Small laboratories that spin fibres, spray coatings or run microfluidic chips feed two liquids side by side for hours. By hand the flow pulses, and two separate pumps drift apart. They need a dual syringe pump for the bench, which empties two syringes together at a rate and to a volume set on the pump itself.

Both plungers always move at the same speed; users set a ratio by choosing different bores. Often only one syringe is loaded. The pump only dispenses, since syringes are filled by hand elsewhere. They are disposable, from 1 to 60 ml, and only they touch the liquid. Barrels differ between makers, so a barrel must go in and out without tools.

Lines block, and the pump must then stop by itself. If the power fails, pressure in the line must not push the plungers back. Liquids get spilled on the pump, and it is wiped with 70 % ethanol. It stands on crowded benches, often under a shelf, and is carried between rooms.

| Need | Target or limit |
|---|---|
| Yearly volume | 300 |
| Cost to build | €600 at most |
| Footprint, without syringes | 230 wide x 250 mm deep at most |
| Height, 20 ml syringes clamped | 180 mm at most |
| Mass, without syringes | 3.5 kg at most |
| Barrels held, outside diameter | 6 to 38 mm |
| Plunger travel | 105 mm at least |
| Push | 250 N on two syringes, 125 N on one, at least |
| Smallest step of the plungers | 0.25 µm at most |
| Top speed | 60 mm/min at least |
| Freeing a barrel | one hand, 20 N at most, pump not held down |
| Supply | 12 V DC adapter, 1 A, plug 5.5 x 2.1 mm |

---

## What two syringes, or one, ask of the drive

I rate the push at 147 N a syringe, 294 N for the pair, which leaves about 18 % over the brief. The pair sets the drive's force. A lone syringe is worse for the guides, because it pushes off centre. The third case is a blocked line, where the force rises until the motor stalls.

## One drive, lying down

Two separate drives would allow two speeds, which nobody asks for, and would double the motor, screw and thrust bearing. The €600 limit decides for one motor and one wide pusher across both plungers.

Upright syringes would save bench space, but 105 mm of travel above an 83 mm barrel is 188 mm, already over the height limit. So the syringes lie across the deck, with their tips over the right side.

A 60 ml syringe sets the travel. With 122.5 mm it would load to only about 57 ml, by estimate. In a bore of 26.7 mm the missing 3 ml take 3000 / 560 = 5.4 mm, so I give 10 mm more, which leaves 4.6 mm for longer makes.

Along the deck stand an end plate of 12 mm, the pusher of 29.5 mm and a holder of 30 mm, with 132.5 mm of travel: 204 mm in all. A motor in line with the screw, 58 mm long with its driver, would make that 262 mm, against 230 allowed. The motor therefore hangs under the deck and drives the screw by a belt.

## A thread that steps finely and stays put

A stepper at 16 microsteps makes 3200 steps a turn. Driving an M8 x 1.25 screw directly, it would step 1.25 / 3200 = 0.39 µm, which is too coarse. Pulleys of 20 and 35 teeth bring that to 0.223 µm. A Tr8 x 1.5 screw on the same pulleys would give 0.268 µm and miss the limit.

A ball screw would run back with the power off. M8 has a lead angle of 3.2 degrees, so it holds unless thread friction falls below about 0.05.

At a friction of 0.15, 294 N takes 294 x 3.59 x tan 13.0° = 244 N mm at the screw, or 139 N mm at the motor. A NEMA 17 motor set to 0.8 A gives 168 N mm running. Its encoder reports a stall, and its current limits the force.

The belt pulls 139 / 6.37 = 22 N. With 16 N set in each strand, the slack side stays tight. The belt leans 22 degrees, so sliding the motor's bracket along the deck tensions it.

## Where the thrust closes

The barrel flanges press the holder to the right, and the screw pulls it to the left. The force closes within one block, and only the couple from its offset runs back through rails and deck. The loaded length of screw is in tension, so it can't buckle. A double-row angular contact bearing, 6 x 17 x 9, takes the pull and passes it to a circlip in the holder: 294 N on a groove shoulder of 21.9 mm² is 13 N/mm².

The other end runs in a 686 bearing that may slide 0.5 mm each way in the end plate, so errors of length don't load it.

The bronze nut is an upright barrel, free to rise and swivel in the pusher. It passes on thrust without forcing the screw up or down.

## Keeping a lone syringe from twisting the pusher

A syringe lies 36 mm off the screw: 147 x 36 = 5.3 N m. One size 9 carriage is rated at 7.35 N m, but a stall on one syringe, at an estimated 340 N or more, would put 340 x 36 = 12 N m on a single central rail. Two rails, 96 mm apart, take 2.6 N m each. Their ends sit in keyways 9.05 mm wide in both blocks, which set them parallel.

## Barrels from 6 to 38 mm

A 90 degree V centres any barrel without inserts. A screwed clamp would leave the force to the user, so a spring under the deck pulls each jaw down through a sliding post. The spring's rate is 70000 x 0.8⁴ / (8 x 11.6³ x 16.5) = 0.14 N/mm, which gives 8 N on a 20 ml barrel and 12 N at full lift.

Lifting a clamp must not tip the pump. Its 30 N act about 99 mm from the left feet, and a knob stands 180 mm from them, so I estimate that 30 x 99 / 180 = 16.5 N on a knob starts to tip it. With the clamp's own weight, full lift takes 87 x 0.139 + 0.7 = 13 N. The same spring in 0.9 mm wire would take 21 N.

The jaw sinks into a slot in the holder to reach thin barrels, and a shallow saddle keeps it from swinging off. With the jaw fully down, the post's spring seat ends 75.0 mm below the deck's top. The base lies at 76.2 mm, and this sets the 80 mm case.

## A shell that sheds spills

The case is one bent aluminium sheet, 1.9 mm thick, with welded-in sides. Steel would add about 1.1 kg and take the pump to 4.1 kg. The base is steel on purpose: 0.7 kg low down helps hold the pump on the bench when a clamp is lifted.

The front slopes at 45 degrees and carries a 4.3 inch touch display. A film overlay is stuck to the slope and, through a tape frame, to the display's border. Foam seals the belt's opening under the holder, squeezed from 2 to 1.4 mm, and O-rings round the posts' lower bushes seal on the deck. The control board stands upright on the back wall, its lower edge 11 mm above the base.

## Making 300 a year

A €20 000 casting or moulding tool would add €67 to each of the first year's pumps. So nothing here needs a mould or die of its own:

- Case, sides, base and motor bracket are laser cut and, but for the flat sides, bent. Inner radii equal the sheet's thickness.
- End plate, holder, pusher and jaws are milled from 6061 bar and anodised. Their pockets have round corners.
- Posts, knobs, spring seats, screw and nut are turned.
- Overlay, tape and foam are laser cut from sheet, and the clamp springs are coiled.
- Rails, bearings, bushes, belt, pulleys, motor, display, switch and socket are bought.

## Order of assembly

1. Press nuts, studs and standoffs into the flat blanks; bend, weld and coat.
2. Fit display, socket, switch and board.
3. Lay on the rails with the deck gasket, and screw the holder down over the rails' ends.
4. Push the large pulley with its belt up into the holder, slide in the screw with its bearing, and fit the circlip.
5. Wind on the pusher, add the end plate, then tighten the rails and last the carriages, with the nut centred by the screw. All the rail screws go in with thread sealant.
6. Hook the motor's pulley into the belt, pull the bracket forward with 12 N and tighten it.
7. Drop in posts with jaws and knobs; add guides, springs and seats from below; connect the harnesses.
8. Hook the base over the lip's flange, swing it up and screw it. Fit tape and overlay.

## Check against the brief

| Target | Verdict |
|---|---|
| Cost, 300 a year | not costed, so €600 isn't shown: parts and labour have to be priced before release; one drive, bought rails and tool-free parts serve it |
| Footprint | met: at worst 226 mm wide with a jaw turned out to the right, and 238 mm deep with one turned out to the back; the adapter's plug is not counted |
| Height | met: 159 mm |
| Mass | met: 3.1 kg |
| Barrels | met for clamping: 5 to 42 mm |
| Travel | met: 132.5 mm, or 128.5 mm with a 2 mm flange and thumb plate between |
| Push | met by working for syringes that can take it: 294 N and 147 N, for 139 of 168 N mm, without the friction of rails and bearings, for which the other 29 N mm leave about 61 N at the pusher; a pair with large plungers is to be held to 250 N; missed where one of a pair can't take 250 N alone, or a lone syringe 125 N, since the controller must then allow less |
| Step | met as commanded: 0.223 µm; whether each single step shows at the plunger is to be tested |
| Top speed | to be tested: 67 mm/min at 5000 steps a second |
| Freeing a barrel | met by working: 12 N as the jaw clears a 38 mm barrel, 13 N at full lift, both with the clamp's own weight, against an estimated 16.5 N that starts to tip the pump |
| Supply | met: motor 5 W and display 1.25 W draw 0.52 A of 1 A, which leaves 5.7 W for the controller's own use and converter losses |
| Holding with power off | met by the lead angle, while thread friction stays above about 0.05; greased steel on bronze has about 0.1 |
| Stop on a blocked line | to be tested with the control software |
| Spills and ethanol | to be tested |

The weak spots:

- At full lift a clamp stays only about 3.5 N below the force that I estimate tips the pump, and it holds the thinnest barrels with only about 6 N. Both the standing and the grip are to be tested.
- The motor can stall at an estimated 340 to 450 N. When a lone syringe blocks, or only one of a pair, nearly all of that can land on one seat and twist each carriage with 6 to 8 N m; 294 N there makes 5.3 N m. A large plunger, pressing at the pusher's top edge 14.5 mm above the screw, also tips each with 294 x 14.5 / 2 = 2.1 N m. That makes 7.4 N m against a rating of 7.35, so such plungers need a lower limit: 250 N makes 6.3 N m. Even 147 N on a blocked 1 ml syringe, with about 17 mm² of bore, makes 8.6 N/mm², or 86 bar, which can burst it or spray liquid. The controller therefore has to limit the whole push, for a pair too, to what one seat and the weaker syringe can take alone, by the sizes set on the display. A pair then gets its 250 N only where each of the two could take it alone, and a lone syringe its 125 N only where it can take that. What each size can take, and whether the motor's current can hold so low a limit, is to be tested; if current alone is too coarse, the pusher needs a force sensor.
- Above about 28 mm of barrel, the plunger's axis lies higher than the pusher's top, and the push lands low on the thumb plate. If such plungers tilt in trials, the pusher needs higher faces, and then no jaw may be parked over its path.
- That a 60 ml syringe loads in full rests on an estimate; the longest make is still to be tried.
- The drive has about 0.3 mm of play, so the user jogs until liquid shows.
- Changing the belt means taking off the base, the drive and the end plate.
- Liquid that creeps past a post drips inside the case, clear of the board; if the spill test finds it pooling, the posts need wiper rings. Two of the rail screws stand over the motor's edge, which is why all of them are set in thread sealant.

To the buyer: the model that follows has neither the controller's force limit nor a force sensor. The pump can't be released until that limit is set and tested. The push stays missed for syringes that can't take it alone: a pair would need a force sensor behind each plunger, and for a lone syringe, please say whether less than 125 N will do.

design.py (build123d, millimetres) builds the pieces and their assembly, and ends with product, the parts list, where each made piece names the folder of its shop programs. Its other words: bodies: what moves as one, the first standing still; joins: how the copies of a body hold; joints: a tree, each at 0 in the pose drawn; after: joints that move first; holds_by: the pair that keeps a setting, or hand, or load; loose: taken away before the rest moves; stops: copies that meet at the end of a range; couples: gears, screws, belts and cables; followers: pushed along until they touch; springs: their two ends; order: each copy with the way it comes from, and how far; show: about six seconds of the product at work; comes_out: pulls right out; along: threaded on before the wire is fixed; pushed: stays until it is moved on; yearly: how many are made in a year; spec: the ratings, loads, sizes and flows of such a product; turn: leaves its place by turning; aside: pushed off its place meanwhile; harnesses: wires and cables with their ends, holds and runs, cut to length; fills: oil, gas, sand, potting or vacuum in a vessel, not drawn. Part 1 of 2:

FILE: design.py
"""Dual syringe pump: one stepper, belt and lead screw drive a pusher against two clamped syringes."""
import math

from build123d import *


# Case, from the foot of its front lip
CASE_W, CASE_D, CASE_H = 210, 216, 80
LIP_H, SLOPE = 17, 45
SHEET, BEND_R = 1.9, 1.9
CHEEK_T, CHEEK_R = 3.04, 3
RETURN_W, FOOT_NOTCH = 16, (24, 20)  # flange under the front lip, cut back round the front feet
OUTER_R = BEND_R + SHEET
INNER_W = CASE_W - 2 * CHEEK_T
DECK_Y = (CASE_H - LIP_H) / math.tan(math.radians(SLOPE))
SLOPE_L = math.hypot(DECK_Y, CASE_H - LIP_H)
PROFILE = [(RETURN_W, 0), (0, 0), (0, LIP_H), (DECK_Y, CASE_H), (CASE_D, CASE_H), (CASE_D, OUTER_R)]
M3_CLEAR, M4_CLEAR, CLINCH_HOLE, STUD_HOLE, CORNER_R = 3.4, 4.5, 4.2, 3, 2
BASE_SLOT = 1.5  # the base's front screws sit in slots, which take up the scatter of the bends

# Front panel, from the middle of the slope
OVERLAY_W, OVERLAY_H, OVERLAY_T, OVERLAY_R = 182, 72, 0.25, 0.5
WINDOW_W, WINDOW_H, WINDOW_UP = 96, 55, 3
SCREEN_W, SCREEN_H, SCREEN_T = 105.5, 67.2, 4.7  # 4.3 inch TFT panel; its border lies under the overlay
OPENING = (SCREEN_W + 1, SCREEN_H + 1)  # the panel stands in it, flush with the slope
TAPE_T, TAPE_BACK = 0.2, 0.5  # a frame of double-sided tape seals the overlay to the panel, just back from the window
DISPLAY_W, DISPLAY_H, PCB_T, SPACER_L, DISPLAY_STUD_L = 124, 74, 1.6, SCREEN_T + TAPE_T - SHEET, 10
DISPLAY_STUDS = [(x, y) for x in (-59, 59) for y in (-31, 31)]
DISPLAY_PLUG_X, DISPLAY_PLUG_H = -45, 6

# Back wall, as (x, z)
SOCKET_AT, SOCKET_HOLE, SOCKET_FLATS = (-70, 42), 12.2, 11.2  # DC socket 5.5 x 2.1
SWITCH_AT, SWITCH_CUT = (-35, 42), (19.4, 13)  # rocker switch 21 x 15
BACK_SCREWS = [(-45, 12), (45, 12)]
BOARD_AT, BOARD_W, BOARD_D, BOARD_R, STANDOFF_H = (28, 45), 80, 60, 2, 10
BOARD_HOLES = [(x, z) for x in (-35, 35) for z in (-25, 25)]
STANDOFFS = [(BOARD_AT[0] + x, BOARD_AT[1] + z) for x, z in BOARD_HOLES]
VOLTS, PHASE_AMPS, WINDING_OHMS = 12, 0.8, 1.6  # no more current than the rated thrust takes
MOTOR_WATTS = 5
TIES, TIE_H = [(-25, 160, 0), (-25, 105, 90)], 3.2  # hold the supply and display leads under the deck, as (x, y, angle)

# Toggle of the bought rocker switch, from the wall's face: a sprung plunger slides along a see-saw blade and tips it
ROCKER_Z, ROCKER_TILT, ROCKER_R, ROCKER_UNDER = 1, 10, 8.3, 2
STEM_D, STEM_BORE, STEM_L, NOSE_D, NOSE_L = 4, 2.5, 8, 2.4, 5.5  # the rocker's hollow stem, and the plunger in it
TOGGLE_WIRE, TOGGLE_COILS, TOGGLE_FREE, NOSE_STROKE = 0.35, 9, 7.5, 0.5  # the plunger's spring and its travel
BLADE_TILT, BLADE_T, BLADE_W, BLADE_ARM, BLADE_EAR, CRADLE_W, CRADLE_H = 10, 0.4, 4, 7, 1, 5.45, 4.4
FULCRUM_Z, FULCRUM_H, CHAMBER_L, BLADE_PLAY = -10, 1, 11, 0.3
ROCKER_LEAN, BLADE_LEAN = math.radians(ROCKER_TILT), math.radians(BLADE_TILT)
ROCKER_STOP_Z = ROCKER_Z - ROCKER_R * math.sin(math.asin(ROCKER_UNDER / ROCKER_R) + ROCKER_LEAN)
NOSE_REACH = ((ROCKER_Z - FULCRUM_Z) * math.cos(BLADE_LEAN) - BLADE_T - NOSE_D / 2) / math.cos(ROCKER_LEAN + BLADE_LEAN) + NOSE_D / 2
TOGGLE_L = NOSE_REACH - NOSE_L

# Base pan, as (x, y); it lies inside the case, with its front edge on the lip's flange
FOOT_D, FOOT_TIP, FOOT_H, FOOT_SEAT, FOOT_IN = 15, 12.5, 8, 2.2, 21
FEET = [(x, y) for y in (FOOT_IN, CASE_D - FOOT_IN) for x in (-93, 93)]
FRONT_SCREWS = [(-60, 10.5), (60, 10.5)]
BASE_W, BASE_FRONT, BASE_BACK, BASE_FLANGE, BASE_NOTCH = INNER_W - 2, 5, CASE_D - SHEET, 15, 2
BASE_SIDE, BASE_BACK_W = (32, CASE_D - 32), 186  # where the side flanges run, and the back flange's width

# Mechanism, from the point of the deck under the lead screw's axis at the middle of the case
AXIS_Y, AXIS_H = 140, 24
BLOCK_L, EDGE, UPRIGHT_R, THREAD_CHAMFER = 142, 0.3, 0.5, 0.6
PLATE_X, PLATE_T, PLATE_H, PLATE_R = -96, 12, 40, 12
RECESS_W, RECESS_H, RECESS_DEEP, RECESS_R, LEDGE_W, LEDGE_H = 112, 8, 6, 3, 80, 1.5  # takes the rails' ends
PLATE_SCREWS = [(0, -63.5), (0, 63.5)]
M4_DEEP, M4_DRILL, M4_DRILL_DEEP = 12, 3.3, 14.5

HOLDER_X, HOLDER_W, HOLDER_H = 87, 30, 39.5
SEAT_Y, VEE_Z = 36, 19  # 90 degree seats
RELIEF_W, RELIEF_DEEP = 2.4, 0.5  # a groove in each seat's root takes the cutter's tip
SLOT_W, SLOT_Z, SLOT_END, SLOT_R = 13.5, 23.5, 27.5, 4.5
POST_Y = 64
BUSH_D, BUSH_BORE, BUSH_L, POST_CLEAR = 10, 8, 10, 9  # two wrapped bushes guide each post, which clears the deck
RING_CORD, GROOVE_D, GROOVE_DEEP = 1, 12.4, 0.8  # an O-ring round the lower bush seals on the deck
HOLDER_SCREWS = [(x, y) for x in (-9, 9) for y in (-56.5, 56.5)]
# The large pulley goes into a pocket of the holder from below, through the deck, with the belt round it
POCKET, POCKET_R, POCKET_DEEP = (11, 31), 4.5, 37
BELT_SLOT, BELT_SLOT_Y, BELT_SLOT_DEEP = (11, 40), -4.5, 20
GASKET_W, FOAM_T, GASKET_PLAY, GASKET_DEEP = 2.8, 2, 0.2, 1.4  # closed-cell foam round the slot, in a recess of the holder
CLIP_D, CLIP_T, CLIP_GROOVE, CLIP_LAND, LOCK_NUT_CLEAR = 17.8, 1, 1.1, 1.5, 14  # DIN 472 circlip 17 x 1

PUSHER_X, PUSHER_W, PUSHER_L, PUSHER_Z, PUSHER_H = -10, 29.5, 126, 2.5, 38.5  # it passes under a parked jaw
DIP_W, DIP_DEEP, DIP_R = 50, 4, 3
CARRIAGE_PLAY, HEAD_BORE, PUSHER_SCREW_L, CARRIAGE_GRIP = 0.25, 6, 25, 2.5
NUT_D, NUT_L, NUT_PLAY, NUT_FLOAT, SCREW_CLEAR = 16, 12, 0.12, 0.5, 9  # a barrel nut, free to rise and swivel in its bore
PLUG_D, GREASE_D = 4, 2  # under the plug in the pusher's dip, a hole leads grease to the thread
NUT_ROOF = AXIS_H + NUT_L / 2 + NUT_FLOAT

RAIL_Y, RAIL_X, RAIL_L, RAIL_W, RAIL_H, RAIL_SEAT = 48, -9, 180, 9, 6.5, 3  # miniature profile rail, size 9
RAIL_HOLES = [RAIL_X + 20 * i for i in range(-4, 5)]
# The rails' ends lie in keyways of end plate and holder, which set them parallel and in line with the screw
KEY_W, KEY_H, PLATE_KEY, PLATE_KEY_R, HOLDER_KEY, HOLDER_KEY_R = RAIL_W + 0.05, RECESS_H, 9.5, 1.6, 12.5, 3.2
CARRIAGE_W, CARRIAGE_Z, CARRIAGE_H, CARRIAGE_L, SEAL_T = 20, 2, 10, 18.9, 4.8
CARRIAGE_HOLES = [(x, y) for x in (-5, 5) for y in (-7.5, 7.5)]

SCREW_D, LEAD = 8, 1.25  # M8
JOURNAL_D, JOURNAL_PLAY, THREAD_L = 6, 0.02, 157
FREE_BEARING, FIXED_BEARING = (13, 5, 8.2), (17, 9, 9)  # 686 and 30/6: outside, width, inner ring
FREE_PLAY, BEHIND_BEARING = 0.5, (10, 8)  # the free bearing may slide this far each way
LOCK_NUT_T, LOCK_PITCH, LOCK_THREAD_L = 3, 0.75, 4.5  # an ISO 4035 nut M6 x 0.75 clamps the fixed bearing
SPIGOT_D, SPIGOT_L, SPIGOT_FLAT, FLAT_L = 5, 9, 2, 8  # carries the large pulley, with a flat for each set screw
SCREW_X = PLATE_X + PLATE_T / 2 - FREE_PLAY  # left shoulder
BEARING_X = HOLDER_X - HOLDER_W / 2 + CLIP_LAND + CLIP_GROOVE  # right shoulder
PULLEY_X = BEARING_X + FIXED_BEARING[1] + LOCK_NUT_T

# 20 to 35 teeth on a lead of 1.25 give 223.2 nm at 3200 microsteps a turn
BELT_PITCH, BELT_TEETH, BELT_W, BELT_BACK, BELT_LAND, CENTRES = 2, 100, 6, 0.38, 0.25, 72.34  # GT2
BELT_LEAN = 22  # toward the front, so that sliding the motor's bracket along the deck slackens or tensions it
MOTOR_TEETH, SCREW_TEETH, HUB_D, HUB_L, FACE_L = 20, 35, 16, 7, 9
BELT_X = PULLEY_X + FACE_L / 2
MOTOR_X, MOTOR_Y, MOTOR_Z = 72, -CENTRES * math.sin(math.radians(BELT_LEAN)), AXIS_H - CENTRES * math.cos(math.radians(BELT_LEAN))
MOTOR_S, MOTOR_L, MOTOR_PITCH, MOTOR_BOSS, SHAFT_D, SHAFT_FLAT = 42.3, 40, 31, 22, 5, 2  # NEMA 17
DRIVER_L = 18  # driver and encoder on the motor's back: they tell a stall at an empty syringe, a blocked line or either stop
MOTOR_HOLES = [(a * MOTOR_PITCH / 2, b * MOTOR_PITCH / 2) for a in (-1, 1) for b in (-1, 1)]
BRACKET_Y, BRACKET_W, BRACKET_H, BRACKET_FOOT, NOTCH_W, NOTCH_DEEP, BOSS_HOLE, TENSION = -9, 80, 64, 24, 44, 14, 22.3, 6
BRACKET_SCREWS = [(2, BRACKET_Y + y) for y in (-31, 31)]  # into the holder

# Clamp, from the jaw's underside on the post's axis
JAW_W, JAW_H, JAW_L, JAW_R = 12.5, 14, 41, 2
SADDLE_R, SADDLE_DEEP = 19.05 / 2, 1.5  # straddles the barrel, so that the jaw can't swing off it
SADDLE_HALF = math.sqrt(SADDLE_R**2 - (SADDLE_R - SADDLE_DEEP) ** 2)
JAW_HOLE = 5.2
JAW_HEEL = BLOCK_L / 2 - POST_Y
KNOB_D, KNOB_H, KNOB_WAIST, KNOB_FOOT, KNOB_RIM = 12.5, 15, 7.8, 3, 2.5
POST_D, POST_L = 7.94, 78  # it runs on down through the deck
STUD_D, STUD_PITCH, STUD_L, STUD_RELIEF_D, STUD_RELIEF_W = 5, 0.8, 7, 3.9, 1.6
STUD_TAP_DEEP, STUD_DRILL, STUD_DRILL_DEEP = 8.5, 4.2, 11
GUIDE_D, GUIDE_T, GUIDE_L = 15, 1, 5.5  # a flanged plastic bush under the deck seats and centres the spring's top
SLEEVE_D, SLEEVE_L, SEAT_FLATS, SEAT_T = 10, 18.5, 12.7, 2  # the spring's lower seat is also the lift's stop
SPRING_D, SPRING_WIRE, SPRING_COILS, SPRING_FREE = 12.4, 0.8, 16.5, 110  # soft enough that lifting a clamp doesn't tip the pump

# 20 ml syringe
BARREL_D, BARREL_BORE, BARREL_L, FLANGE_T, FLANGE_W, FLANGE_L = 21.5, 19.1, 83, 2, 24, 38
TIP_D, TIP_L, TIP_TAPER, TIP_DOWN = 3.96, 10, 0.06, 7  # Luer slip, ISO 80369-7
PLUNGER_L, THUMB_D, THUMB_T, NECK_W, NECK_L, RIB_T = 103, 25, 2, 11, 18, 1.2
BARREL_Z = VEE_Z + BARREL_D / 2 * math.sqrt(2)
JAW_Z = BARREL_Z + math.sqrt((BARREL_D / 2) ** 2 - SADDLE_HALF**2)
SPRING_L = POST_L + SLEEVE_L - JAW_Z - SHEET - GUIDE_T

ON = (Align.CENTER, Align.CENTER, Align.MIN)
UNDER = (Align.CENTER, Align.CENTER, Align.MAX)
SLOPE_PLANE = Plane(origin=(0, DECK_Y / 2, (LIP_H + CASE_H) / 2)).rotated((SLOPE, 0, 0))
RAIL_SCREWS = [(x, y) for x in RAIL_HOLES[1:-1] for y in (-RAIL_Y, RAIL_Y)]
PUSHER_SCREWS = [(x, y + rail) for rail in (-RAIL_Y, RAIL_Y) for x, y in CARRIAGE_HOLES]
PUSHER_SCREW_Z = CARRIAGE_H - CARRIAGE_GRIP + PUSHER_SCREW_L
BLOCK_SCREWS = [(PLATE_X + x, y) for x, y in PLATE_SCREWS] + [(HOLDER_X + x, y) for x, y in HOLDER_SCREWS]
MOUNT_SCREWS = [(HOLDER_X + x, y) for x, y in BRACKET_SCREWS]
POSTS = [(HOLDER_X, -POST_Y), (HOLDER_X, POST_Y)]
DECK_HOLES = [(CLINCH_HOLE, RAIL_SCREWS), (M4_CLEAR, BLOCK_SCREWS + MOUNT_SCREWS), (POST_CLEAR, POSTS)]


def bent_strip(plane, outside, side):
    """The section of a bent sheet, from the corners of its outer face."""
    with BuildSketch(plane) as section:
        with BuildLine():
            FilletPolyline(outside, radius=OUTER_R)
            offset(amount=SHEET, side=side)
        make_face()
    return section.sketch


def make_case():
    with BuildPart() as case:
        extrude(bent_strip(Plane.YZ, PROFILE, Side.RIGHT), amount=INNER_W / 2, both=True)
        with BuildSketch(Plane.XY.offset(CASE_H).shift_origin((0, AXIS_Y, CASE_H))):
            for d, places in DECK_HOLES:
                with Locations(places):
                    Circle(d / 2)
            with Locations((BELT_X, BELT_SLOT_Y)):
                RectangleRounded(*BELT_SLOT, POCKET_R)
        with BuildSketch(SLOPE_PLANE):
            RectangleRounded(*OPENING, OVERLAY_R)
            with Locations(DISPLAY_STUDS):
                Circle(STUD_HOLE / 2)
        with BuildSketch(Plane.XY.offset(SHEET)):
            with Locations(FRONT_SCREWS):
                SlotCenterToCenter(BASE_SLOT, M3_CLEAR, 90)
            with Locations(FEET[:2]):
                RectangleRounded(*FOOT_NOTCH, CORNER_R)
        with BuildSketch(Plane.XZ.offset(SHEET - CASE_D)):
            with Locations(SOCKET_AT):
                Circle(SOCKET_HOLE / 2)
                Rectangle(SOCKET_HOLE, SOCKET_FLATS, mode=Mode.INTERSECT)
            with Locations(SWITCH_AT):
                Rectangle(*SWITCH_CUT)
            with Locations(BACK_SCREWS):
                Circle(M3_CLEAR / 2)
            with Locations(STANDOFFS):
                Circle(CLINCH_HOLE / 2)
        extrude(amount=-SHEET, mode=Mode.SUBTRACT)
    return case.part


def make_cheek(side):
    """side: -1 for the left one, 1 for the right one."""
    with BuildPart() as cheek:
        with BuildSketch(Plane.YZ) as outline:
            Polygon(*PROFILE[1:-1], (CASE_D, 0), align=None)
            fillet(outline.vertices(), OUTER_R)
        extrude(amount=CHEEK_T, dir=(side, 0, 0))
        fillet(cheek.faces().sort_by(Axis((0, 0, 0), (side, 0, 0)))[-1].edges(), CHEEK_R)
    return cheek.part


def make_base():
    start, end = BASE_SIDE
    with BuildPart() as base:
        with BuildSketch():
            with Locations((0, (BASE_FRONT + BASE_BACK) / 2)):
                RectangleRounded(BASE_W, BASE_BACK - BASE_FRONT, CORNER_R)
            with Locations([(x, (start + end) / 2) for x in (-BASE_W / 2, BASE_W / 2)]):
                Rectangle(2 * OUTER_R, end - start, mode=Mode.SUBTRACT)
            with Locations((0, BASE_BACK)):
                Rectangle(BASE_BACK_W, 2 * OUTER_R, mode=Mode.SUBTRACT)
            with Locations([(x, y) for x in (-BASE_W / 2, BASE_W / 2) for y in (start - BASE_NOTCH / 2, end + BASE_NOTCH / 2)]):
                SlotCenterToCenter(2 * OUTER_R + BASE_NOTCH, BASE_NOTCH, mode=Mode.SUBTRACT)
            with Locations([(side * (BASE_BACK_W + BASE_NOTCH) / 2, BASE_BACK) for side in (-1, 1)]):
                SlotCenterToCenter(2 * OUTER_R + BASE_NOTCH, BASE_NOTCH, 90, mode=Mode.SUBTRACT)
        extrude(amount=SHEET)
        sides = [(-BASE_W / 2, BASE_FLANGE), (-BASE_W / 2, 0), (BASE_W / 2, 0), (BASE_W / 2, BASE_FLANGE)]
        extrude(bent_strip(Plane.XZ.offset(-start), sides, Side.LEFT), amount=end - start, dir=(0, 1, 0))
        extrude(bent_strip(Plane.YZ, [(BASE_BACK - 2 * OUTER_R, 0), (BASE_BACK, 0), (BASE_BACK, BASE_FLANGE)], Side.LEFT), amount=BASE_BACK_W / 2, both=True)
        with BuildSketch():
            with Locations(FEET + FRONT_SCREWS):
                Circle(CLINCH_HOLE / 2)
        with BuildSketch(Plane.XZ.offset(-BASE_BACK)):
            with Locations([(x, z - SHEET) for x, z in BACK_SCREWS]):
                Circle(CLINCH_HOLE / 2)
        extrude(amount=SHEET, mode=Mode.SUBTRACT)
    return base.part


def make_overlay():
    with BuildPart() as overlay:
        with BuildSketch():
            RectangleRounded(OVERLAY_W, OVERLAY_H, OVERLAY_R)
            with Locations((0, WINDOW_UP)):
                RectangleRounded(WINDOW_W, WINDOW_H, OVERLAY_R, mode=Mode.SUBTRACT)
        extrude(amount=OVERLAY_T)
    return overlay.part


def make_screen_gasket():
    with BuildPart() as gasket:
        with BuildSketch():
            RectangleRounded(SCREEN_W, SCREEN_H, OVERLAY_R)
            with Locations((0, WINDOW_UP)):
                RectangleRounded(WINDOW_W + 2 * TAPE_BACK, WINDOW_H + 2 * TAPE_BACK, OVERLAY_R, mode=Mode.SUBTRACT)
        extrude(amount=TAPE_T)
    return gasket.part


def round_belt_slot(margin):
    with BuildSketch() as outline:
        RectangleRounded(*[size + 2 * margin for size in BELT_SLOT], POCKET_R + margin)
    return outline.sketch


def make_deck_gasket():
    with BuildPart() as gasket:
        extrude(round_belt_slot(GASKET_W) - round_belt_slot(0), amount=FOAM_T)
    return gasket.part


def make_bracket():
    """From the middle of its foot's top, over the motor's face."""
    with BuildPart() as bracket:
        extrude(bent_strip(Plane.XZ, [(BRACKET_FOOT, 0), (0, 0), (0, -BRACKET_H)], Side.LEFT), amount=BRACKET_W / 2, both=True)
        with BuildSketch():
            with Locations([(x - MOTOR_X, y - BRACKET_Y) for x, y in MOUNT_SCREWS]):  # slots, to tension the belt
                SlotCenterToCenter(TENSION, M4_CLEAR, 90)
            with Locations((BRACKET_FOOT, 0)):
                RectangleRounded(2 * NOTCH_DEEP, NOTCH_W, CORNER_R)
        with BuildSketch(Plane(origin=(SHEET, MOTOR_Y - BRACKET_Y, MOTOR_Z + SHEET), x_dir=(0, 1, 0), z_dir=(1, 0, 0))):
            Circle(BOSS_HOLE / 2)
            with Locations(MOTOR_HOLES):
                Circle(M3_CLEAR / 2)
        extrude(amount=-SHEET, mode=Mode.SUBTRACT)
    return bracket.part


def tapped_from_below(places):
    """Blind M4 holes, as tools to subtract."""
    with BuildPart() as holes:
        with Locations(places):
            Cylinder(2, M4_DEEP, align=ON)
            Cylinder(M4_DRILL / 2, M4_DRILL_DEEP, align=ON)
    return holes.part


def make_end_plate():
    inner = Plane.YZ.offset(PLATE_T / 2)
    with BuildPart() as plate:
        with BuildSketch(Plane.YZ) as outline:
            Rectangle(BLOCK_L, PLATE_H, align=(Align.CENTER, Align.MIN))
            fillet(outline.vertices().group_by(Axis.Y)[-1], PLATE_R)
        extrude(amount=PLATE_T / 2, both=True)
        chamfer([e for e in plate.edges() if abs(e.center().X) > 1 and e.center().Z > 1], EDGE)
        with BuildSketch(inner):
            RectangleRounded(RECESS_W, 2 * RECESS_H, RECESS_R)
            Rectangle(LEDGE_W, 2 * LEDGE_H, mode=Mode.SUBTRACT)
        extrude(amount=-RECESS_DEEP, mode=Mode.SUBTRACT)
        with BuildSketch(inner):  # keyways for the size 9 rails
            with Locations((-RAIL_Y, 0), (RAIL_Y, 0)):
                RectangleRounded(KEY_W, 2 * KEY_H, PLATE_KEY_R)
        extrude(amount=-PLATE_KEY, mode=Mode.SUBTRACT)
        with Locations(inner * Pos(0, AXIS_H)):  # H7 seat, in which the 686 bearing slides
            CounterBoreHole(BEHIND_BEARING[0] / 2, FREE_BEARING[0] / 2, FREE_BEARING[1] + 2 * FREE_PLAY, BEHIND_BEARING[1])
        add(tapped_from_below(PLATE_SCREWS), mode=Mode.SUBTRACT)
    return plate.part


def make_holder():
    inner, vee, belt = Plane.ZY.offset(HOLDER_W / 2), HOLDER_H - VEE_Z, BELT_X - HOLDER_X
    with BuildPart() as holder:
        Box(HOLDER_W, BLOCK_L, HOLDER_H, align=ON)
        fillet(holder.edges().filter_by(Axis.Z), UPRIGHT_R)
        chamfer(holder.edges().group_by(Axis.Z)[-1], EDGE)
        with BuildSketch(Plane.YZ):
            with Locations((-SEAT_Y, VEE_Z), (SEAT_Y, VEE_Z)):
                Polygon((0, 0), (vee, vee), (-vee, vee), align=None)
                with Locations((0, -RELIEF_DEEP)):
                    Rectangle(RELIEF_W, RELIEF_W, align=(Align.CENTER, Align.MIN))
        extrude(amount=HOLDER_W / 2, both=True, mode=Mode.SUBTRACT)
        with BuildSketch(Plane.XY.offset(SLOT_Z)):  # the jaws sink into these to reach thin barrels
            with Locations((0, -BLOCK_L / 2), (0, BLOCK_L / 2)):
                RectangleRounded(SLOT_W, BLOCK_L - 2 * SLOT_END, SLOT_R)
        extrude(amount=HOLDER_H, mode=Mode.SUBTRACT)
        with Locations((0, -POST_Y), (0, POST_Y)):
            Hole(BUSH_D / 2)
            Cylinder(GROOVE_D / 2, GROOVE_DEEP, align=ON, mode=Mode.SUBTRACT)
        with BuildSketch():  # keyways for the size 9 rails
            with Locations((-HOLDER_W / 2, -RAIL_Y), (-HOLDER_W / 2, RAIL_Y)):
                RectangleRounded(2 * HOLDER_KEY, KEY_W, HOLDER_KEY_R)
        extrude(amount=KEY_H, mode=Mode.SUBTRACT)
        with BuildSketch():
            with Locations((belt, 0)):
                RectangleRounded(*POCKET, POCKET_R)
        extrude(amount=POCKET_DEEP, mode=Mode.SUBTRACT)
        for margin, depth in (0, BELT_SLOT_DEEP), (GASKET_W + GASKET_PLAY, GASKET_DEEP):
            extrude(Pos(belt, BELT_SLOT_Y) * round_belt_slot(margin), amount=depth, mode=Mode.SUBTRACT)
        with Locations(inner * Pos(AXIS_H, 0)):  # H7 seat of the 30/6 bearing, room for its nut, circlip groove
            CounterBoreHole(LOCK_NUT_CLEAR / 2, FIXED_BEARING[0] / 2, CLIP_LAND + CLIP_GROOVE + FIXED_BEARING[1], HOLDER_W / 2 + belt)
            with Locations((0, 0, -CLIP_LAND)):
                Cylinder(CLIP_D / 2, CLIP_GROOVE, align=UNDER, mode=Mode.SUBTRACT)
        add(tapped_from_below(HOLDER_SCREWS + BRACKET_SCREWS), mode=Mode.SUBTRACT)
    return holder.part


def make_pusher():
    with BuildPart() as pusher:
        with Locations((0, 0, PUSHER_Z)):
            Box(PUSHER_W, PUSHER_L, PUSHER_H - PUSHER_Z, align=ON)
        fillet(pusher.edges().filter_by(Axis.Z), UPRIGHT_R)
        levels = pusher.edges().group_by(Axis.Z)
        chamfer(levels[0] + levels[-1], EDGE)
        with BuildSketch(Plane.YZ) as outline:
            with Locations((0, PUSHER_Z)):
                Rectangle(PUSHER_L, PUSHER_H - PUSHER_Z, align=(Align.CENTER, Align.MIN))
            with Locations((0, PUSHER_H)):
                Rectangle(DIP_W, 2 * DIP_DEEP, mode=Mode.SUBTRACT)
            fillet(outline.vertices().group_by(Axis.Y)[-1].sort_by(Axis.X)[1:3], DIP_R)
            with Locations((-RAIL_Y, 0), (RAIL_Y, 0)):  # seats of the size 9 carriages
                Rectangle(CARRIAGE_W + 2 * CARRIAGE_PLAY, 2 * CARRIAGE_H, mode=Mode.SUBTRACT)
        extrude(amount=PUSHER_W, both=True, mode=Mode.INTERSECT)
        with Locations([(x, y, PUSHER_H) for x, y in PUSHER_SCREWS]):
            CounterBoreHole(M3_CLEAR / 2, HEAD_BORE / 2, PUSHER_H - PUSHER_SCREW_Z)
        with Locations(Plane.YZ * Pos(0, AXIS_H)):
            Hole(SCREW_CLEAR / 2)
        Cylinder(NUT_D / 2, NUT_ROOF, align=ON, mode=Mode.SUBTRACT)
        Hole(PLUG_D / 2)
    return pusher.part


def make_drive_nut():
    with BuildPart() as nut:
        Cylinder((NUT_D - NUT_PLAY) / 2, NUT_L)
        chamfer(nut.edges().sort_by(Axis.Z)[-1], EDGE)
        with Locations(Plane.YZ):
            Hole(SCREW_D / 2)
        Cylinder(GREASE_D / 2, NUT_L, align=ON, mode=Mode.SUBTRACT)
    return nut.part


SHANK_L = BEARING_X - SCREW_X
FREE_JOURNAL_L = FREE_BEARING[1]
DRIVE_JOURNAL_L = PULLEY_X - BEARING_X
SCREW_END = SHANK_L + DRIVE_JOURNAL_L + SPIGOT_L


def make_lead_screw():
    """Along z from its left shoulder."""
    with BuildPart() as screw:
        Cylinder(SCREW_D / 2, SHANK_L, align=ON)
        with Locations((0, 0, -FREE_JOURNAL_L)):
            Cylinder((JOURNAL_D - JOURNAL_PLAY) / 2, FREE_JOURNAL_L + SHANK_L + DRIVE_JOURNAL_L, align=ON)
        ends = screw.edges().filter_by(GeomType.CIRCLE).sort_by(Axis.Z)
        chamfer([ends[0], ends[-1]], EDGE)
        Cylinder((SPIGOT_D - JOURNAL_PLAY) / 2, SCREW_END, align=ON)
        chamfer(screw.edges().sort_by(Axis.Z)[-1], EDGE)
        with Locations((SPIGOT_FLAT + SPIGOT_D / 2, 0, SCREW_END), (0, SPIGOT_FLAT + SPIGOT_D / 2, SCREW_END)):
            Box(SPIGOT_D, SPIGOT_D, FLAT_L, align=UNDER, mode=Mode.SUBTRACT)
    return screw.part


def make_ring(outside, bore, length):
    with BuildPart() as ring:
        Cylinder(outside / 2, length, align=ON)
        Hole(bore / 2)
    return ring.part


def make_jaw():
    with BuildPart() as jaw:
        with BuildSketch() as outline:
            with Locations((0, JAW_L / 2 - JAW_HEEL)):
                Rectangle(JAW_W, JAW_L)
            fillet(outline.vertices().group_by(Axis.Y)[-1], JAW_R)
        extrude(amount=JAW_H)
        chamfer(jaw.edges().group_by(Axis.Z)[-1], EDGE)
        Hole(JAW_HOLE / 2)
        with BuildSketch(Plane.YZ):
            with Locations((POST_Y - SEAT_Y, SADDLE_DEEP - SADDLE_R)):
                Circle(SADDLE_R)
        extrude(amount=JAW_W, both=True, mode=Mode.SUBTRACT)
    return jaw.part


def make_knob():
    r, top = KNOB_D / 2, KNOB_H - KNOB_RIM
    with BuildPart() as knob:
        with BuildSketch(Plane.XZ):
            with BuildLine():
                Polyline((r, top), (r, KNOB_H), (0, KNOB_H), (0, 0), (r, 0), (r, KNOB_FOOT))
                ThreePointArc((r, KNOB_FOOT), (KNOB_WAIST / 2, (KNOB_FOOT + top) / 2), (r, top))
            make_face()
        revolve(axis=Axis.Z)
        rims = knob.edges().filter_by(GeomType.CIRCLE).sort_by(Axis.Z)
        chamfer([rims[0], rims[-1]], EDGE)
        Cylinder(STUD_D / 2, STUD_TAP_DEEP, align=ON, mode=Mode.SUBTRACT)
        Cylinder(STUD_DRILL / 2, STUD_DRILL_DEEP, align=ON, mode=Mode.SUBTRACT)
    return knob.part


def make_post():
    with BuildPart() as post:
        Cylinder(POST_D / 2, POST_L, align=UNDER)
        chamfer(post.edges().sort_by(Axis.Z)[0], THREAD_CHAMFER)  # leads it into the bushes
        with Locations((0, 0, -POST_L - STUD_L)):
            Cylinder(STUD_D / 2, STUD_L + POST_L + JAW_H + STUD_L, align=ON)
        ends = post.edges().filter_by(GeomType.CIRCLE).sort_by(Axis.Z)
        chamfer([ends[0], ends[-1]], THREAD_CHAMFER)
        with Locations((0, 0, -POST_L - STUD_RELIEF_W)):
            add(make_ring(POST_D, STUD_RELIEF_D, STUD_RELIEF_W), mode=Mode.SUBTRACT)
    return post.part


def make_spring_seat():
    with BuildPart() as seat:
        Cylinder(SLEEVE_D / 2, SLEEVE_L, align=UNDER)
        chamfer(seat.edges().sort_by(Axis.Z)[-1], EDGE)
        with BuildSketch(Plane.XY.offset(-SLEEVE_L)):
            RegularPolygon(SEAT_FLATS / 2, 6, major_radius=False)
        extrude(amount=-SEAT_T)
        Cylinder(STUD_D / 2, STUD_TAP_DEEP, align=UNDER, mode=Mode.SUBTRACT)
        Cylinder(STUD_DRILL / 2, STUD_DRILL_DEEP, align=UNDER, mode=Mode.SUBTRACT)
    return seat.part


def make_spring():
    return make_ring(SPRING_D, SPRING_D - 2 * SPRING_WIRE, SPRING_L)


def make_board():
    with BuildPart() as board:
        with BuildSketch():
            RectangleRounded(BOARD_W, BOARD_D, BOARD_R)
            with Locations(BOARD_HOLES):
                Circle(1.6, mode=Mode.SUBTRACT)
        extrude(amount=PCB_T)
    return board.part


# Bought parts, to their makers' sizes

def rail_bar(length, play):
    w, waist = RAIL_W / 2 + play, RAIL_W / 2 - 0.8 + play
    with BuildPart() as bar:
        with BuildSketch(Plane.YZ):
            Polygon((0, 0), (w, 0), (w, 2.9), (waist, 3.8), (waist, 4.4), (w, 5.2), (w, RAIL_H + play), (0, RAIL_H + play), align=None)
            mirror(about=Plane.YZ)
        extrude(amount=length / 2, both=True)
    return bar.part


def make_rail():
    with BuildPart() as rail:
        add(rail_bar(RAIL_L, 0))
        with Locations([(x - RAIL_X, 0, RAIL_H) for x in RAIL_HOLES]):
            CounterBoreHole(1.75, HEAD_BORE / 2, RAIL_H - RAIL_SEAT)
    return rail.part


SEAL_SCREWS = [Location((0, y, 8.2), (0, 90, 0)) for y in (-4.5, 4.5)]


def make_carriage():
    with BuildPart() as carriage:
        with Locations((0, 0, CARRIAGE_Z)):
            Box(CARRIAGE_L, CARRIAGE_W, CARRIAGE_H - CARRIAGE_Z, align=ON)
        with Locations(SEAL_SCREWS):
            Cylinder(1.2, CARRIAGE_L + 2 * SEAL_T + 0.4)
        add(rail_bar(CARRIAGE_L, 0.1), mode=Mode.SUBTRACT)
        with Locations([(x, y, CARRIAGE_H) for x, y in CARRIAGE_HOLES]):
            Hole(1.5, 3)
    return carriage.part


def make_carriage_seals():
    with BuildPart() as seals:
        with Locations([(side * (CARRIAGE_L + SEAL_T) / 2, 0, CARRIAGE_Z) for side in (-1, 1)]):
            Box(SEAL_T, CARRIAGE_W - 0.6, CARRIAGE_H - CARRIAGE_Z - 0.2, align=ON)
        with Locations(SEAL_SCREWS):
            Cylinder(1.2, RAIL_L, mode=Mode.SUBTRACT)
        add(rail_bar(RAIL_L, 0.1), mode=Mode.SUBTRACT)
    return seals.part


def make_bearing_rings(outside, width, inner):
    return make_ring(inner, JOURNAL_D, width), make_ring(outside, inner + 0.5, width)


def make_fixed_bearing():
    outside, width, inner = FIXED_BEARING
    inner_ring, outer_ring = make_bearing_rings(*FIXED_BEARING)
    with BuildPart() as outer:
        add(outer_ring)
        with Locations((0, 0, 0), (0, 0, width)):  # the seals lie back from the faces
            Cylinder(outside / 2 - 1.5, 0.8, mode=Mode.SUBTRACT)
    return inner_ring, outer.part


def make_post_ring():
    with BuildPart() as ring:
        Torus((BUSH_D + RING_CORD) / 2, RING_CORD / 2)
    return ring.part


def make_spring_guide():
    with BuildPart() as guide:
        with Locations((0, 0, GUIDE_T - GUIDE_L)):
            Cylinder(SLEEVE_D / 2, GUIDE_L, align=ON)
        chamfer(guide.edges().sort_by(Axis.Z)[0], 0.8, 0.8 * math.tan(math.radians(30)), reference=guide.faces().filter_by(GeomType.CYLINDER)[0])
        Cylinder(GUIDE_D / 2, GUIDE_T, align=ON)
        Hole(BUSH_BORE / 2)
        chamfer(guide.edges().group_by(Axis.Z)[-1].sort_by(SortBy.RADIUS)[0], 0.3 * GUIDE_T)
        fillet(guide.edges().group_by(Axis.Z)[-1].sort_by(SortBy.RADIUS)[-1], 0.2 * GUIDE_T)
    return guide.part


def make_circlip():
    with BuildPart() as clip:
        with BuildSketch():
            Circle(CLIP_D / 2)
            with Locations((0, -0.4)):
                Circle(CLIP_D / 2 - 1.7, mode=Mode.SUBTRACT)
            with Locations((-3.9, -5.7), (3.9, -5.7)):
                Circle(1.8)
                Circle(0.85, mode=Mode.SUBTRACT)
            Rectangle(4.5, CLIP_D, align=(Align.CENTER, Align.MAX), mode=Mode.SUBTRACT)
        extrude(amount=CLIP_T)
    return clip.part


def pitch_radius(teeth):
    return teeth * BELT_PITCH / (2 * math.pi)


SET_SCREW_L = 5
HUB_HOLES, FACE_HOLES = [[Location((0, 0, z), turn) for turn in ((0, 90, 0), (-90, 0, 0))] for z in (HUB_L / 2, FACE_L / 2)]


def pulley_teeth(teeth):
    tips = pitch_radius(teeth) - BELT_LAND
    with BuildSketch() as outline:
        Circle(tips)
        with PolarLocations(tips - 0.15, teeth, start_angle=-90):
            Circle(0.65, mode=Mode.SUBTRACT)
    return outline.sketch


def make_motor_pulley():
    with BuildPart() as pulley:
        extrude(pulley_teeth(MOTOR_TEETH), amount=HUB_L + FACE_L)
        Cylinder(HUB_D / 2, HUB_L + 1, align=ON)
        with Locations((0, 0, HUB_L + FACE_L)):
            Cylinder(HUB_D / 2, 1, align=UNDER)
        Hole(SHAFT_D / 2)
        with Locations(HUB_HOLES):
            Cylinder(1.5, HUB_D, align=ON, mode=Mode.SUBTRACT)
    return pulley.part


def make_screw_pulley():
    with BuildPart() as pulley:
        extrude(pulley_teeth(SCREW_TEETH), amount=FACE_L)
        Hole(SPIGOT_D / 2)
        with Locations(FACE_HOLES):
            Cylinder(1.5, pitch_radius(SCREW_TEETH), align=ON, mode=Mode.SUBTRACT)
    return pulley.part


def make_set_screw():
    with BuildPart() as screw:
        Cylinder(1.5, SET_SCREW_L, align=UNDER)
        chamfer(screw.edges().sort_by(Axis.Z)[0], 0.35)
        with BuildSketch():
            RegularPolygon(0.75, 6, major_radius=False)
        extrude(amount=-1.2, mode=Mode.SUBTRACT)
    return screw.part


def belt_half(out):
    """Half the loop, from the top of the large pulley, at this distance outside the pitch line."""
    big, small = pitch_radius(SCREW_TEETH) + out, pitch_radius(MOTOR_TEETH) + out
    lean = math.degrees(math.asin((big - small) / CENTRES))
    with BuildLine() as half:
        top = CenterArc((0, 0), big, 90, -90 - lean)
        bottom = CenterArc((0, -CENTRES), small, -lean, lean - 90)
        Line(top @ 1, bottom @ 0)
    return half.wire()


def make_belt():
    line = belt_half(-BELT_LAND - 0.15)
    teeth = [belt_half(0).position_at(2 * i / BELT_TEETH) for i in range(BELT_TEETH // 2 + 1)]
    with BuildPart() as belt:
        with BuildSketch():
            for out, mode in ((BELT_BACK, Mode.ADD), (-BELT_LAND, Mode.SUBTRACT)):
                half = belt_half(out)
                make_face(half.edges() + half.mirror(Plane.YZ).edges(), mode=mode)
            with Locations([line.distance_to_with_closest_points(tooth)[1] for tooth in teeth]):
                Circle(0.55)
            mirror(about=Plane.YZ)
        extrude(amount=BELT_W / 2, both=True)
    return belt.part


MOTOR_LEADS = (MOTOR_S / 2 + 2, 0, -MOTOR_L - DRIVER_L / 2)
MOTOR_NETS = ["+12V", "GND", "ALARM", "REPLY", "COMMAND", "DIR", "STEP", "ENABLE"]


def make_motor():
    with BuildPart() as motor:
        Box(MOTOR_S, MOTOR_S, MOTOR_L + DRIVER_L, align=UNDER)
        chamfer(motor.edges().filter_by(Axis.Z), 4.5)
        with Locations(MOTOR_HOLES):
            Hole(1.5, 4.5)
        Cylinder(MOTOR_BOSS / 2, 2, align=ON)
        Cylinder(SHAFT_D / 2 + 0.05, 14, mode=Mode.SUBTRACT)
        with Locations(MOTOR_LEADS):
            Box(4, 14, 4, align=(Align.MAX, Align.CENTER, Align.CENTER))
    return motor.part


def make_motor_shaft():
    with BuildPart() as shaft:
        with Locations((0, 0, 24)):
            Cylinder(SHAFT_D / 2, 30.8, align=UNDER)
        with Locations((0, SHAFT_FLAT + SHAFT_D / 2, 24)):
            Box(SHAFT_D, SHAFT_D, 15, align=UNDER, mode=Mode.SUBTRACT)
    return shaft.part


def make_screen():
    with BuildPart() as screen:
        Box(SCREEN_W, SCREEN_H, SCREEN_T, align=ON)
    return screen.part


def make_display_board():
    with BuildPart() as board:
        with BuildSketch():
            RectangleRounded(DISPLAY_W, DISPLAY_H, 2)
            with Locations(DISPLAY_STUDS):
                Circle(M3_CLEAR / 2, mode=Mode.SUBTRACT)
        extrude(amount=-PCB_T)
        with Locations((DISPLAY_PLUG_X, 0, -PCB_T)):  # JST PH 4 socket
            Box(11, 5.7, DISPLAY_PLUG_H, align=UNDER)
            with Locations((0, 0, -DISPLAY_PLUG_H)):
                Box(10, 4.7, 4.6, align=ON, mode=Mode.SUBTRACT)
    return board.part


def make_socket():
    with BuildPart() as socket:
        Cylinder(6, 14, align=UNDER)
        Box(12, 11, 28, mode=Mode.INTERSECT)
        Cylinder(6.9, 2, align=ON)
        with BuildSketch(Plane.XY.offset(2)):
            Circle(3.15)
            Circle(1, mode=Mode.SUBTRACT)
        extrude(amount=-10, mode=Mode.SUBTRACT)
        with Locations([(0, y, -14) for y in (0, -4, 4)]):  # tags: centre pin, sleeve, switch
            Box(2.2, 0.4, 4.5, align=UNDER)
    return socket.part


def make_switch():
    fulcrum = Plane.XZ.shift_origin((0, 0, FULCRUM_Z))
    with BuildPart() as switch:
        Box(21, 15, 2, align=ON)
        fillet(switch.edges().filter_by(Axis.Z), 1)
        Box(18.9, 12.7, 12.5, align=UNDER)
        with BuildSketch(Plane.XZ):  # snap wedges
            Polygon((9.4, -SHEET), (10.15, -SHEET - 0.1), (9.4, -8), align=None)
            mirror(about=Plane.YZ)
        extrude(amount=2.9, both=True)
        with Locations((0, 0, ROCKER_STOP_Z)):  # the well's floor stops the rocker both ways
            Box(16.9, 11.3, 9.2, align=ON, mode=Mode.SUBTRACT)
        with BuildSketch(fulcrum):
            with Locations((0, -FULCRUM_H)):
                Rectangle(CHAMBER_L, -FULCRUM_Z, align=(Align.CENTER, Align.MIN))
            with Locations((BLADE_ARM, (CRADLE_H - BLADE_T / 2) * math.cos(BLADE_LEAN))):  # the arm swings from a rest up to the outer tab's contact
                Rectangle(2 * BLADE_ARM - CHAMBER_L, 2 * BLADE_ARM * math.sin(BLADE_LEAN) + BLADE_T * math.cos(BLADE_LEAN))
        extrude(amount=(BLADE_W + BLADE_PLAY) / 2, both=True, mode=Mode.SUBTRACT)
        with Locations((0, 0, FULCRUM_Z - FULCRUM_H)):  # grooves for the blade's ears
            Box(BLADE_EAR + BLADE_PLAY, BLADE_W + 2 * BLADE_EAR + BLADE_PLAY, -FULCRUM_Z, align=ON, mode=Mode.SUBTRACT)
        with BuildSketch(fulcrum):  # the middle tab ends in the blade's fulcrum
            Polygon((0, 0), (-0.4, -FULCRUM_H), (0.4, -FULCRUM_H), align=None)
        extrude(amount=BLADE_W / 2, both=True)
        with Locations(Location((0, 0, ROCKER_Z), (90, 0, 0))):
            Cylinder(0.65, 12.2, mode=Mode.SUBTRACT)
        with Locations((0, 0, -12.5), (7, 0, -12.5)):
            Box(0.8, 4.8, 7.5, align=UNDER)
    return switch.part


def make_rocker():
    with BuildPart() as rocker:
        with BuildSketch(Plane.XZ):
            Circle(ROCKER_R)
            Polygon((0, 1.3), (-ROCKER_R, 2.8), (-ROCKER_R, -ROCKER_UNDER), (ROCKER_R, -ROCKER_UNDER), (ROCKER_R, 2.8), align=None, mode=Mode.INTERSECT)
        extrude(amount=5.5, both=True)
        Cylinder(0.6, 12.1, rotation=(90, 0, 0))
        Cylinder(STEM_D / 2, STEM_L, align=UNDER)
        Cylinder(STEM_BORE / 2, STEM_L, align=UNDER, mode=Mode.SUBTRACT)
    return rocker.part


def make_switch_plunger():
    with BuildPart() as plunger:
        with Locations((0, 0, NOSE_D / 2)):
            Sphere(NOSE_D / 2)
            Cylinder(NOSE_D / 2, NOSE_L - NOSE_D / 2, align=ON)
    return plunger.part


def make_switch_blade():
    """From its fulcrum. Should the contact stick, the rocker's stem meets the cradle's side and forces it over."""
    with BuildPart() as blade:
        Box(CRADLE_W + 2 * BLADE_T, BLADE_W, CRADLE_H, align=ON)
        Box(BLADE_EAR, BLADE_W + 2 * BLADE_EAR, BLADE_T, align=ON)
        with Locations((BLADE_ARM / 2, 0, CRADLE_H)):
            Box(BLADE_ARM, BLADE_W, BLADE_T, align=UNDER)
        with Locations((0, 0, BLADE_T)):
            Box(CRADLE_W, BLADE_W, CRADLE_H, align=ON, mode=Mode.SUBTRACT)
    return blade.part


def make_tie_mount():
    with BuildPart() as mount:
        Box(13, 13, 1, align=ON)
        Box(5, 6, TIE_H, align=ON)
        with Locations((0, 0, 1)):
            Box(5, 3.2, 1.3, align=ON, mode=Mode.SUBTRACT)
    return mount.part


def make_foot():
    with BuildPart() as foot:
        Cone(FOOT_TIP / 2, FOOT_D / 2, FOOT_H, align=UNDER)
        fillet(foot.edges().sort_by(Axis.Z)[0], 0.8)
        with Locations(Location((0, 0, -FOOT_H), (180, 0, 0))):
            CounterBoreHole(1.65, 3.4, FOOT_H - FOOT_SEAT)
    return foot.part


def make_screw(d, length, button=False):
    """ISO 4762 socket cap screw, or ISO 7380 button head."""
    head, high, key = (1.9 * d, 0.55 * d, {3: 2, 4: 2.5, 5: 3}[d]) if button else (1.5 * d + 1, d, d / 2 + 1)
    with BuildPart() as screw:
        Cylinder(head / 2, high, align=ON)
        fillet(screw.edges().sort_by(Axis.Z)[-1], 0.8 * high if button else 0.1 * d)
        with BuildSketch(Plane.XY.offset(high)):
            RegularPolygon(key / 2, 6, major_radius=False)
        extrude(amount=-0.55 * high, mode=Mode.SUBTRACT)
        Cylinder(d / 2, length, align=UNDER)
    return screw.part


def make_nut(d, flats, high):
    with BuildPart() as nut:
        with BuildSketch():
            RegularPolygon(flats / 2, 6, major_radius=False)
            Circle(d / 2, mode=Mode.SUBTRACT)
        extrude(amount=high)
    return nut.part


def make_clinch_nut():
    with BuildPart() as nut:
        Cylinder(3.15, 1.5, align=ON)
        Cylinder(CLINCH_HOLE / 2, 0.9, align=UNDER)
        Hole(1.5)
    return nut.part


def make_stud():
    with BuildPart() as stud:
        Cylinder(STUD_HOLE / 2, DISPLAY_STUD_L, align=ON)
    return stud.part


def make_barrel():
    """Along z from the face of its flange that bears on the holder."""
    with BuildPart() as barrel:
        with BuildSketch():
            SlotOverall(FLANGE_L, FLANGE_W)
        extrude(amount=-FLANGE_T)
        Cylinder(BARREL_D / 2, BARREL_L, align=ON)
        fillet(barrel.edges().sort_by(Axis.Z)[-1], 1)
        with Locations((0, 0, -FLANGE_T)):
            Cylinder(BARREL_BORE / 2, BARREL_L + FLANGE_T - RIB_T, align=ON, mode=Mode.SUBTRACT)
        with Locations((0, -TIP_DOWN, BARREL_L)):
            Cone((TIP_D + TIP_TAPER * TIP_L) / 2, TIP_D / 2, TIP_L, align=ON)
            Cylinder(1, 2 * TIP_L, mode=Mode.SUBTRACT)
    return barrel.part


def make_plunger():
    rib, neck = BARREL_BORE / 2 - 0.3, NECK_W / 2
    with BuildPart() as plunger:
        for plane in (Plane.XZ, Plane.YZ):
            with BuildSketch(plane):
                Polygon((0, 0), (neck, 0), (neck, NECK_L - 1), (rib, NECK_L + 1), (rib, PLUNGER_L), (0, PLUNGER_L), align=None)
                mirror(about=Plane.YZ)
        extrude(amount=RIB_T / 2, both=True)
        Cylinder(THUMB_D / 2, THUMB_T, align=ON)
        with Locations((0, 0, PLUNGER_L)):  # the piston's lip presses on the bore
            Cylinder(BARREL_BORE / 2 + 0.04, RIB_T, align=UNDER)
    return plunger.part


FLOOR_Z = FOOT_H - SHEET
DECK_Z = FLOOR_Z + CASE_H
CASE, BASE, DECK = Pos(0, 0, FLOOR_Z), Pos(0, 0, FOOT_H), Pos(0, AXIS_Y, DECK_Z)
PANEL = CASE * Location(SLOPE_PLANE)
DISPLAY_AT = PANEL * Pos(0, 0, -SHEET - SPACER_L)
FLIP, ALONG_X, OUT_BACK = Rot(180, 0, 0), Location(Plane.YZ), Rot(-90, 0, 0)
THUMB_X, FLANGE_X = PUSHER_X + PUSHER_W / 2, HOLDER_X - HOLDER_W / 2


def on_axis(x, z=AXIS_H, y=0):
    return DECK * Pos(x, y, z) * ALONG_X


def on_back(x, z, depth=0):
    return CASE * Pos(x, CASE_D - depth, z) * OUT_BACK


TIE_MOUNTS = [CASE * Location((x, y, CASE_H - SHEET), (0, 0, angle)) * FLIP for x, y, angle in TIES]
MOTOR_AT, MOTOR_TURN, SCREW_TURN = on_axis(MOTOR_X, MOTOR_Z, MOTOR_Y), Rot(0, 0, -BELT_LEAN), Rot(0, 0, 180 - BELT_LEAN)
SCREW_PULLEY_AT, MOTOR_PULLEY_AT = on_axis(PULLEY_X) * SCREW_TURN, on_axis(PULLEY_X - HUB_L, MOTOR_Z, MOTOR_Y) * MOTOR_TURN
SET_SCREWS = [*[SCREW_PULLEY_AT * hole * Pos(0, 0, SPIGOT_FLAT + SET_SCREW_L) for hole in FACE_HOLES],
              *[MOTOR_PULLEY_AT * hole * Pos(0, 0, r + SET_SCREW_L) for hole, r in zip(HUB_HOLES, (SHAFT_D / 2, SHAFT_FLAT))]]
ROCKER_AT = on_back(*SWITCH_AT, -ROCKER_Z) * Rot(0, -ROCKER_TILT, 0)
BLADE_AT = on_back(*SWITCH_AT, -FULCRUM_Z) * Rot(0, BLADE_TILT, 0)

if __name__ == "__main__":
    clamps = [DECK * Location((x, y, JAW_Z), (0, 0, turn)) for (x, y), turn in zip(POSTS, (0, 180))]
    carriages = [DECK * Pos(PUSHER_X, y) for y in (-RAIL_Y, RAIL_Y)]
    free_inner, free_outer = make_bearing_rings(*FREE_BEARING)
    fixed_inner, fixed_outer = make_fixed_bearing()
    clinch, m3x6, m3x8, m4x12 = make_clinch_nut(), make_screw(3, 6, True), make_screw(3, 8, True), make_screw(4, 12, True)
    assembly = Compound(children=[
        CASE * make_case(),  # Case-1

        CASE * Pos(-INNER_W / 2, 0) * make_cheek(-1),  # Left cheek-1
        CASE * Pos(INNER_W / 2, 0) * make_cheek(1),  # Right cheek-1
        BASE * make_base(),  # Base-1
        *[BASE * Pos(at) * make_foot() for at in FEET],  # Foot
        PANEL * make_overlay(),  # Overlay-1
        PANEL * Pos(0, 0, -TAPE_T) * make_screen_gasket(),  # Screen gasket-1
        DISPLAY_AT * make_screen(),  # Screen-1
        DISPLAY_AT * make_display_board(),  # Display board-1
        *[PANEL * Pos(at) * FLIP * make_stud() for at in DISPLAY_STUDS],  # Stud
        *[PANEL * Pos(*at, -SHEET) * FLIP * make_ring(6, 3.2, SPACER_L) for at in DISPLAY_STUDS],  # Spacer
        *[DISPLAY_AT * Pos(*at, -PCB_T) * FLIP * make_nut(3, 5.5, 2.4) for at in DISPLAY_STUDS],  # Nut M3
        on_back(*SOCKET_AT) * make_socket(),  # DC socket-1
        on_back(*SOCKET_AT, SHEET) * FLIP * make_nut(12, 14, 4.3),  # Socket nut-1
        on_back(*SWITCH_AT) * make_switch(),  # Switch-1
        ROCKER_AT * make_rocker(),  # Rocker-1
        ROCKER_AT * Pos(0, 0, -TOGGLE_L) * make_ring(NOSE_D, NOSE_D - 2 * TOGGLE_WIRE, TOGGLE_L),  # Switch spring-1
        ROCKER_AT * Pos(0, 0, -NOSE_REACH) * make_switch_plunger(),  # Switch plunger-1
        BLADE_AT * make_switch_blade(),  # Switch blade-1
        *[at * make_tie_mount() for at in TIE_MOUNTS],  # Tie mount
        on_back(*BOARD_AT, STANDOFF_H) * FLIP * make_board(),  # Board-1
        *[on_back(*at) * FLIP * make_ring(CLINCH_HOLE, 3, STANDOFF_H) for at in STANDOFFS],  # Standoff
        DECK * Pos(BELT_X, BELT_SLOT_Y) * make_deck_gasket(),  # Deck gasket-1
        *[DECK * Pos(*at, GROOVE_DEEP / 2) * make_post_ring() for at in POSTS],  # Post ring
        DECK * Pos(PLATE_X, 0) * make_end_plate(),  # End plate-1
        DECK * Pos(HOLDER_X, 0) * make_holder(),  # Holder-1
        DECK * Pos(PUSHER_X, 0) * make_pusher(),  # Pusher-1
        DECK * Pos(PUSHER_X, 0, AXIS_H) * make_drive_nut(),  # Drive nut-1
        DECK * Pos(PUSHER_X, 0, PUSHER_H - DIP_DEEP) * make_screw(PLUG_D, 4, True),  # Grease plug-1
        *[DECK * Pos(RAIL_X, y) * make_rail() for y in (-RAIL_Y, RAIL_Y)],  # Rail
        *[at * make_carriage() for at in carriages],  # Carriage
        *[at * make_carriage_seals() for at in carriages],  # Carriage seals
        on_axis(SCREW_X) * SCREW_TURN * make_lead_screw(),  # Lead screw-1
        on_axis(SCREW_X - FREE_JOURNAL_L) * free_inner,  # Free bearing inner-1
        on_axis(SCREW_X - FREE_JOURNAL_L) * free_outer,  # Free bearing outer-1
        on_axis(BEARING_X) * fixed_inner,  # Fixed bearing inner-1
        on_axis(BEARING_X) * fixed_outer,  # Fixed bearing outer-1
        on_axis(BEARING_X - CLIP_T) * make_circlip(),  # Circlip-1
        on_axis(PULLEY_X - LOCK_NUT_T) * make_nut(JOURNAL_D, 10, LOCK_NUT_T),  # Lock nut-1
        SCREW_PULLEY_AT * make_screw_pulley(),  # Screw pulley-1
        on_axis(BELT_X) * MOTOR_TURN * make_belt(),  # Belt-1
        DECK * Pos(MOTOR_X, BRACKET_Y, -SHEET) * make_bracket(),  # Motor bracket-1
        MOTOR_AT * make_motor(),  # Motor-1
        MOTOR_AT * MOTOR_TURN * make_motor_shaft(),  # Motor shaft-1
        MOTOR_PULLEY_AT * make_motor_pulley(),  # Motor pulley-1
        *[at * make_set_screw() for at in SET_SCREWS],  # Set screw
        *[DECK * Pos(*at, z) * make_ring(BUSH_D, BUSH_BORE, BUSH_L) for z in (0, SLOT_Z - BUSH_L) for at in POSTS],  # Bush
        *[at * make_jaw() for at in clamps],  # Jaw
        *[at * make_post() for at in clamps],  # Post
        *[at * Pos(0, 0, JAW_H) * make_knob() for at in clamps],  # Knob
        *[DECK * Pos(*at, -SHEET - GUIDE_T) * make_spring_guide() for at in POSTS],  # Spring guide
        *[at * Pos(0, 0, -POST_L) * make_spring_seat() for at in clamps],  # Spring seat
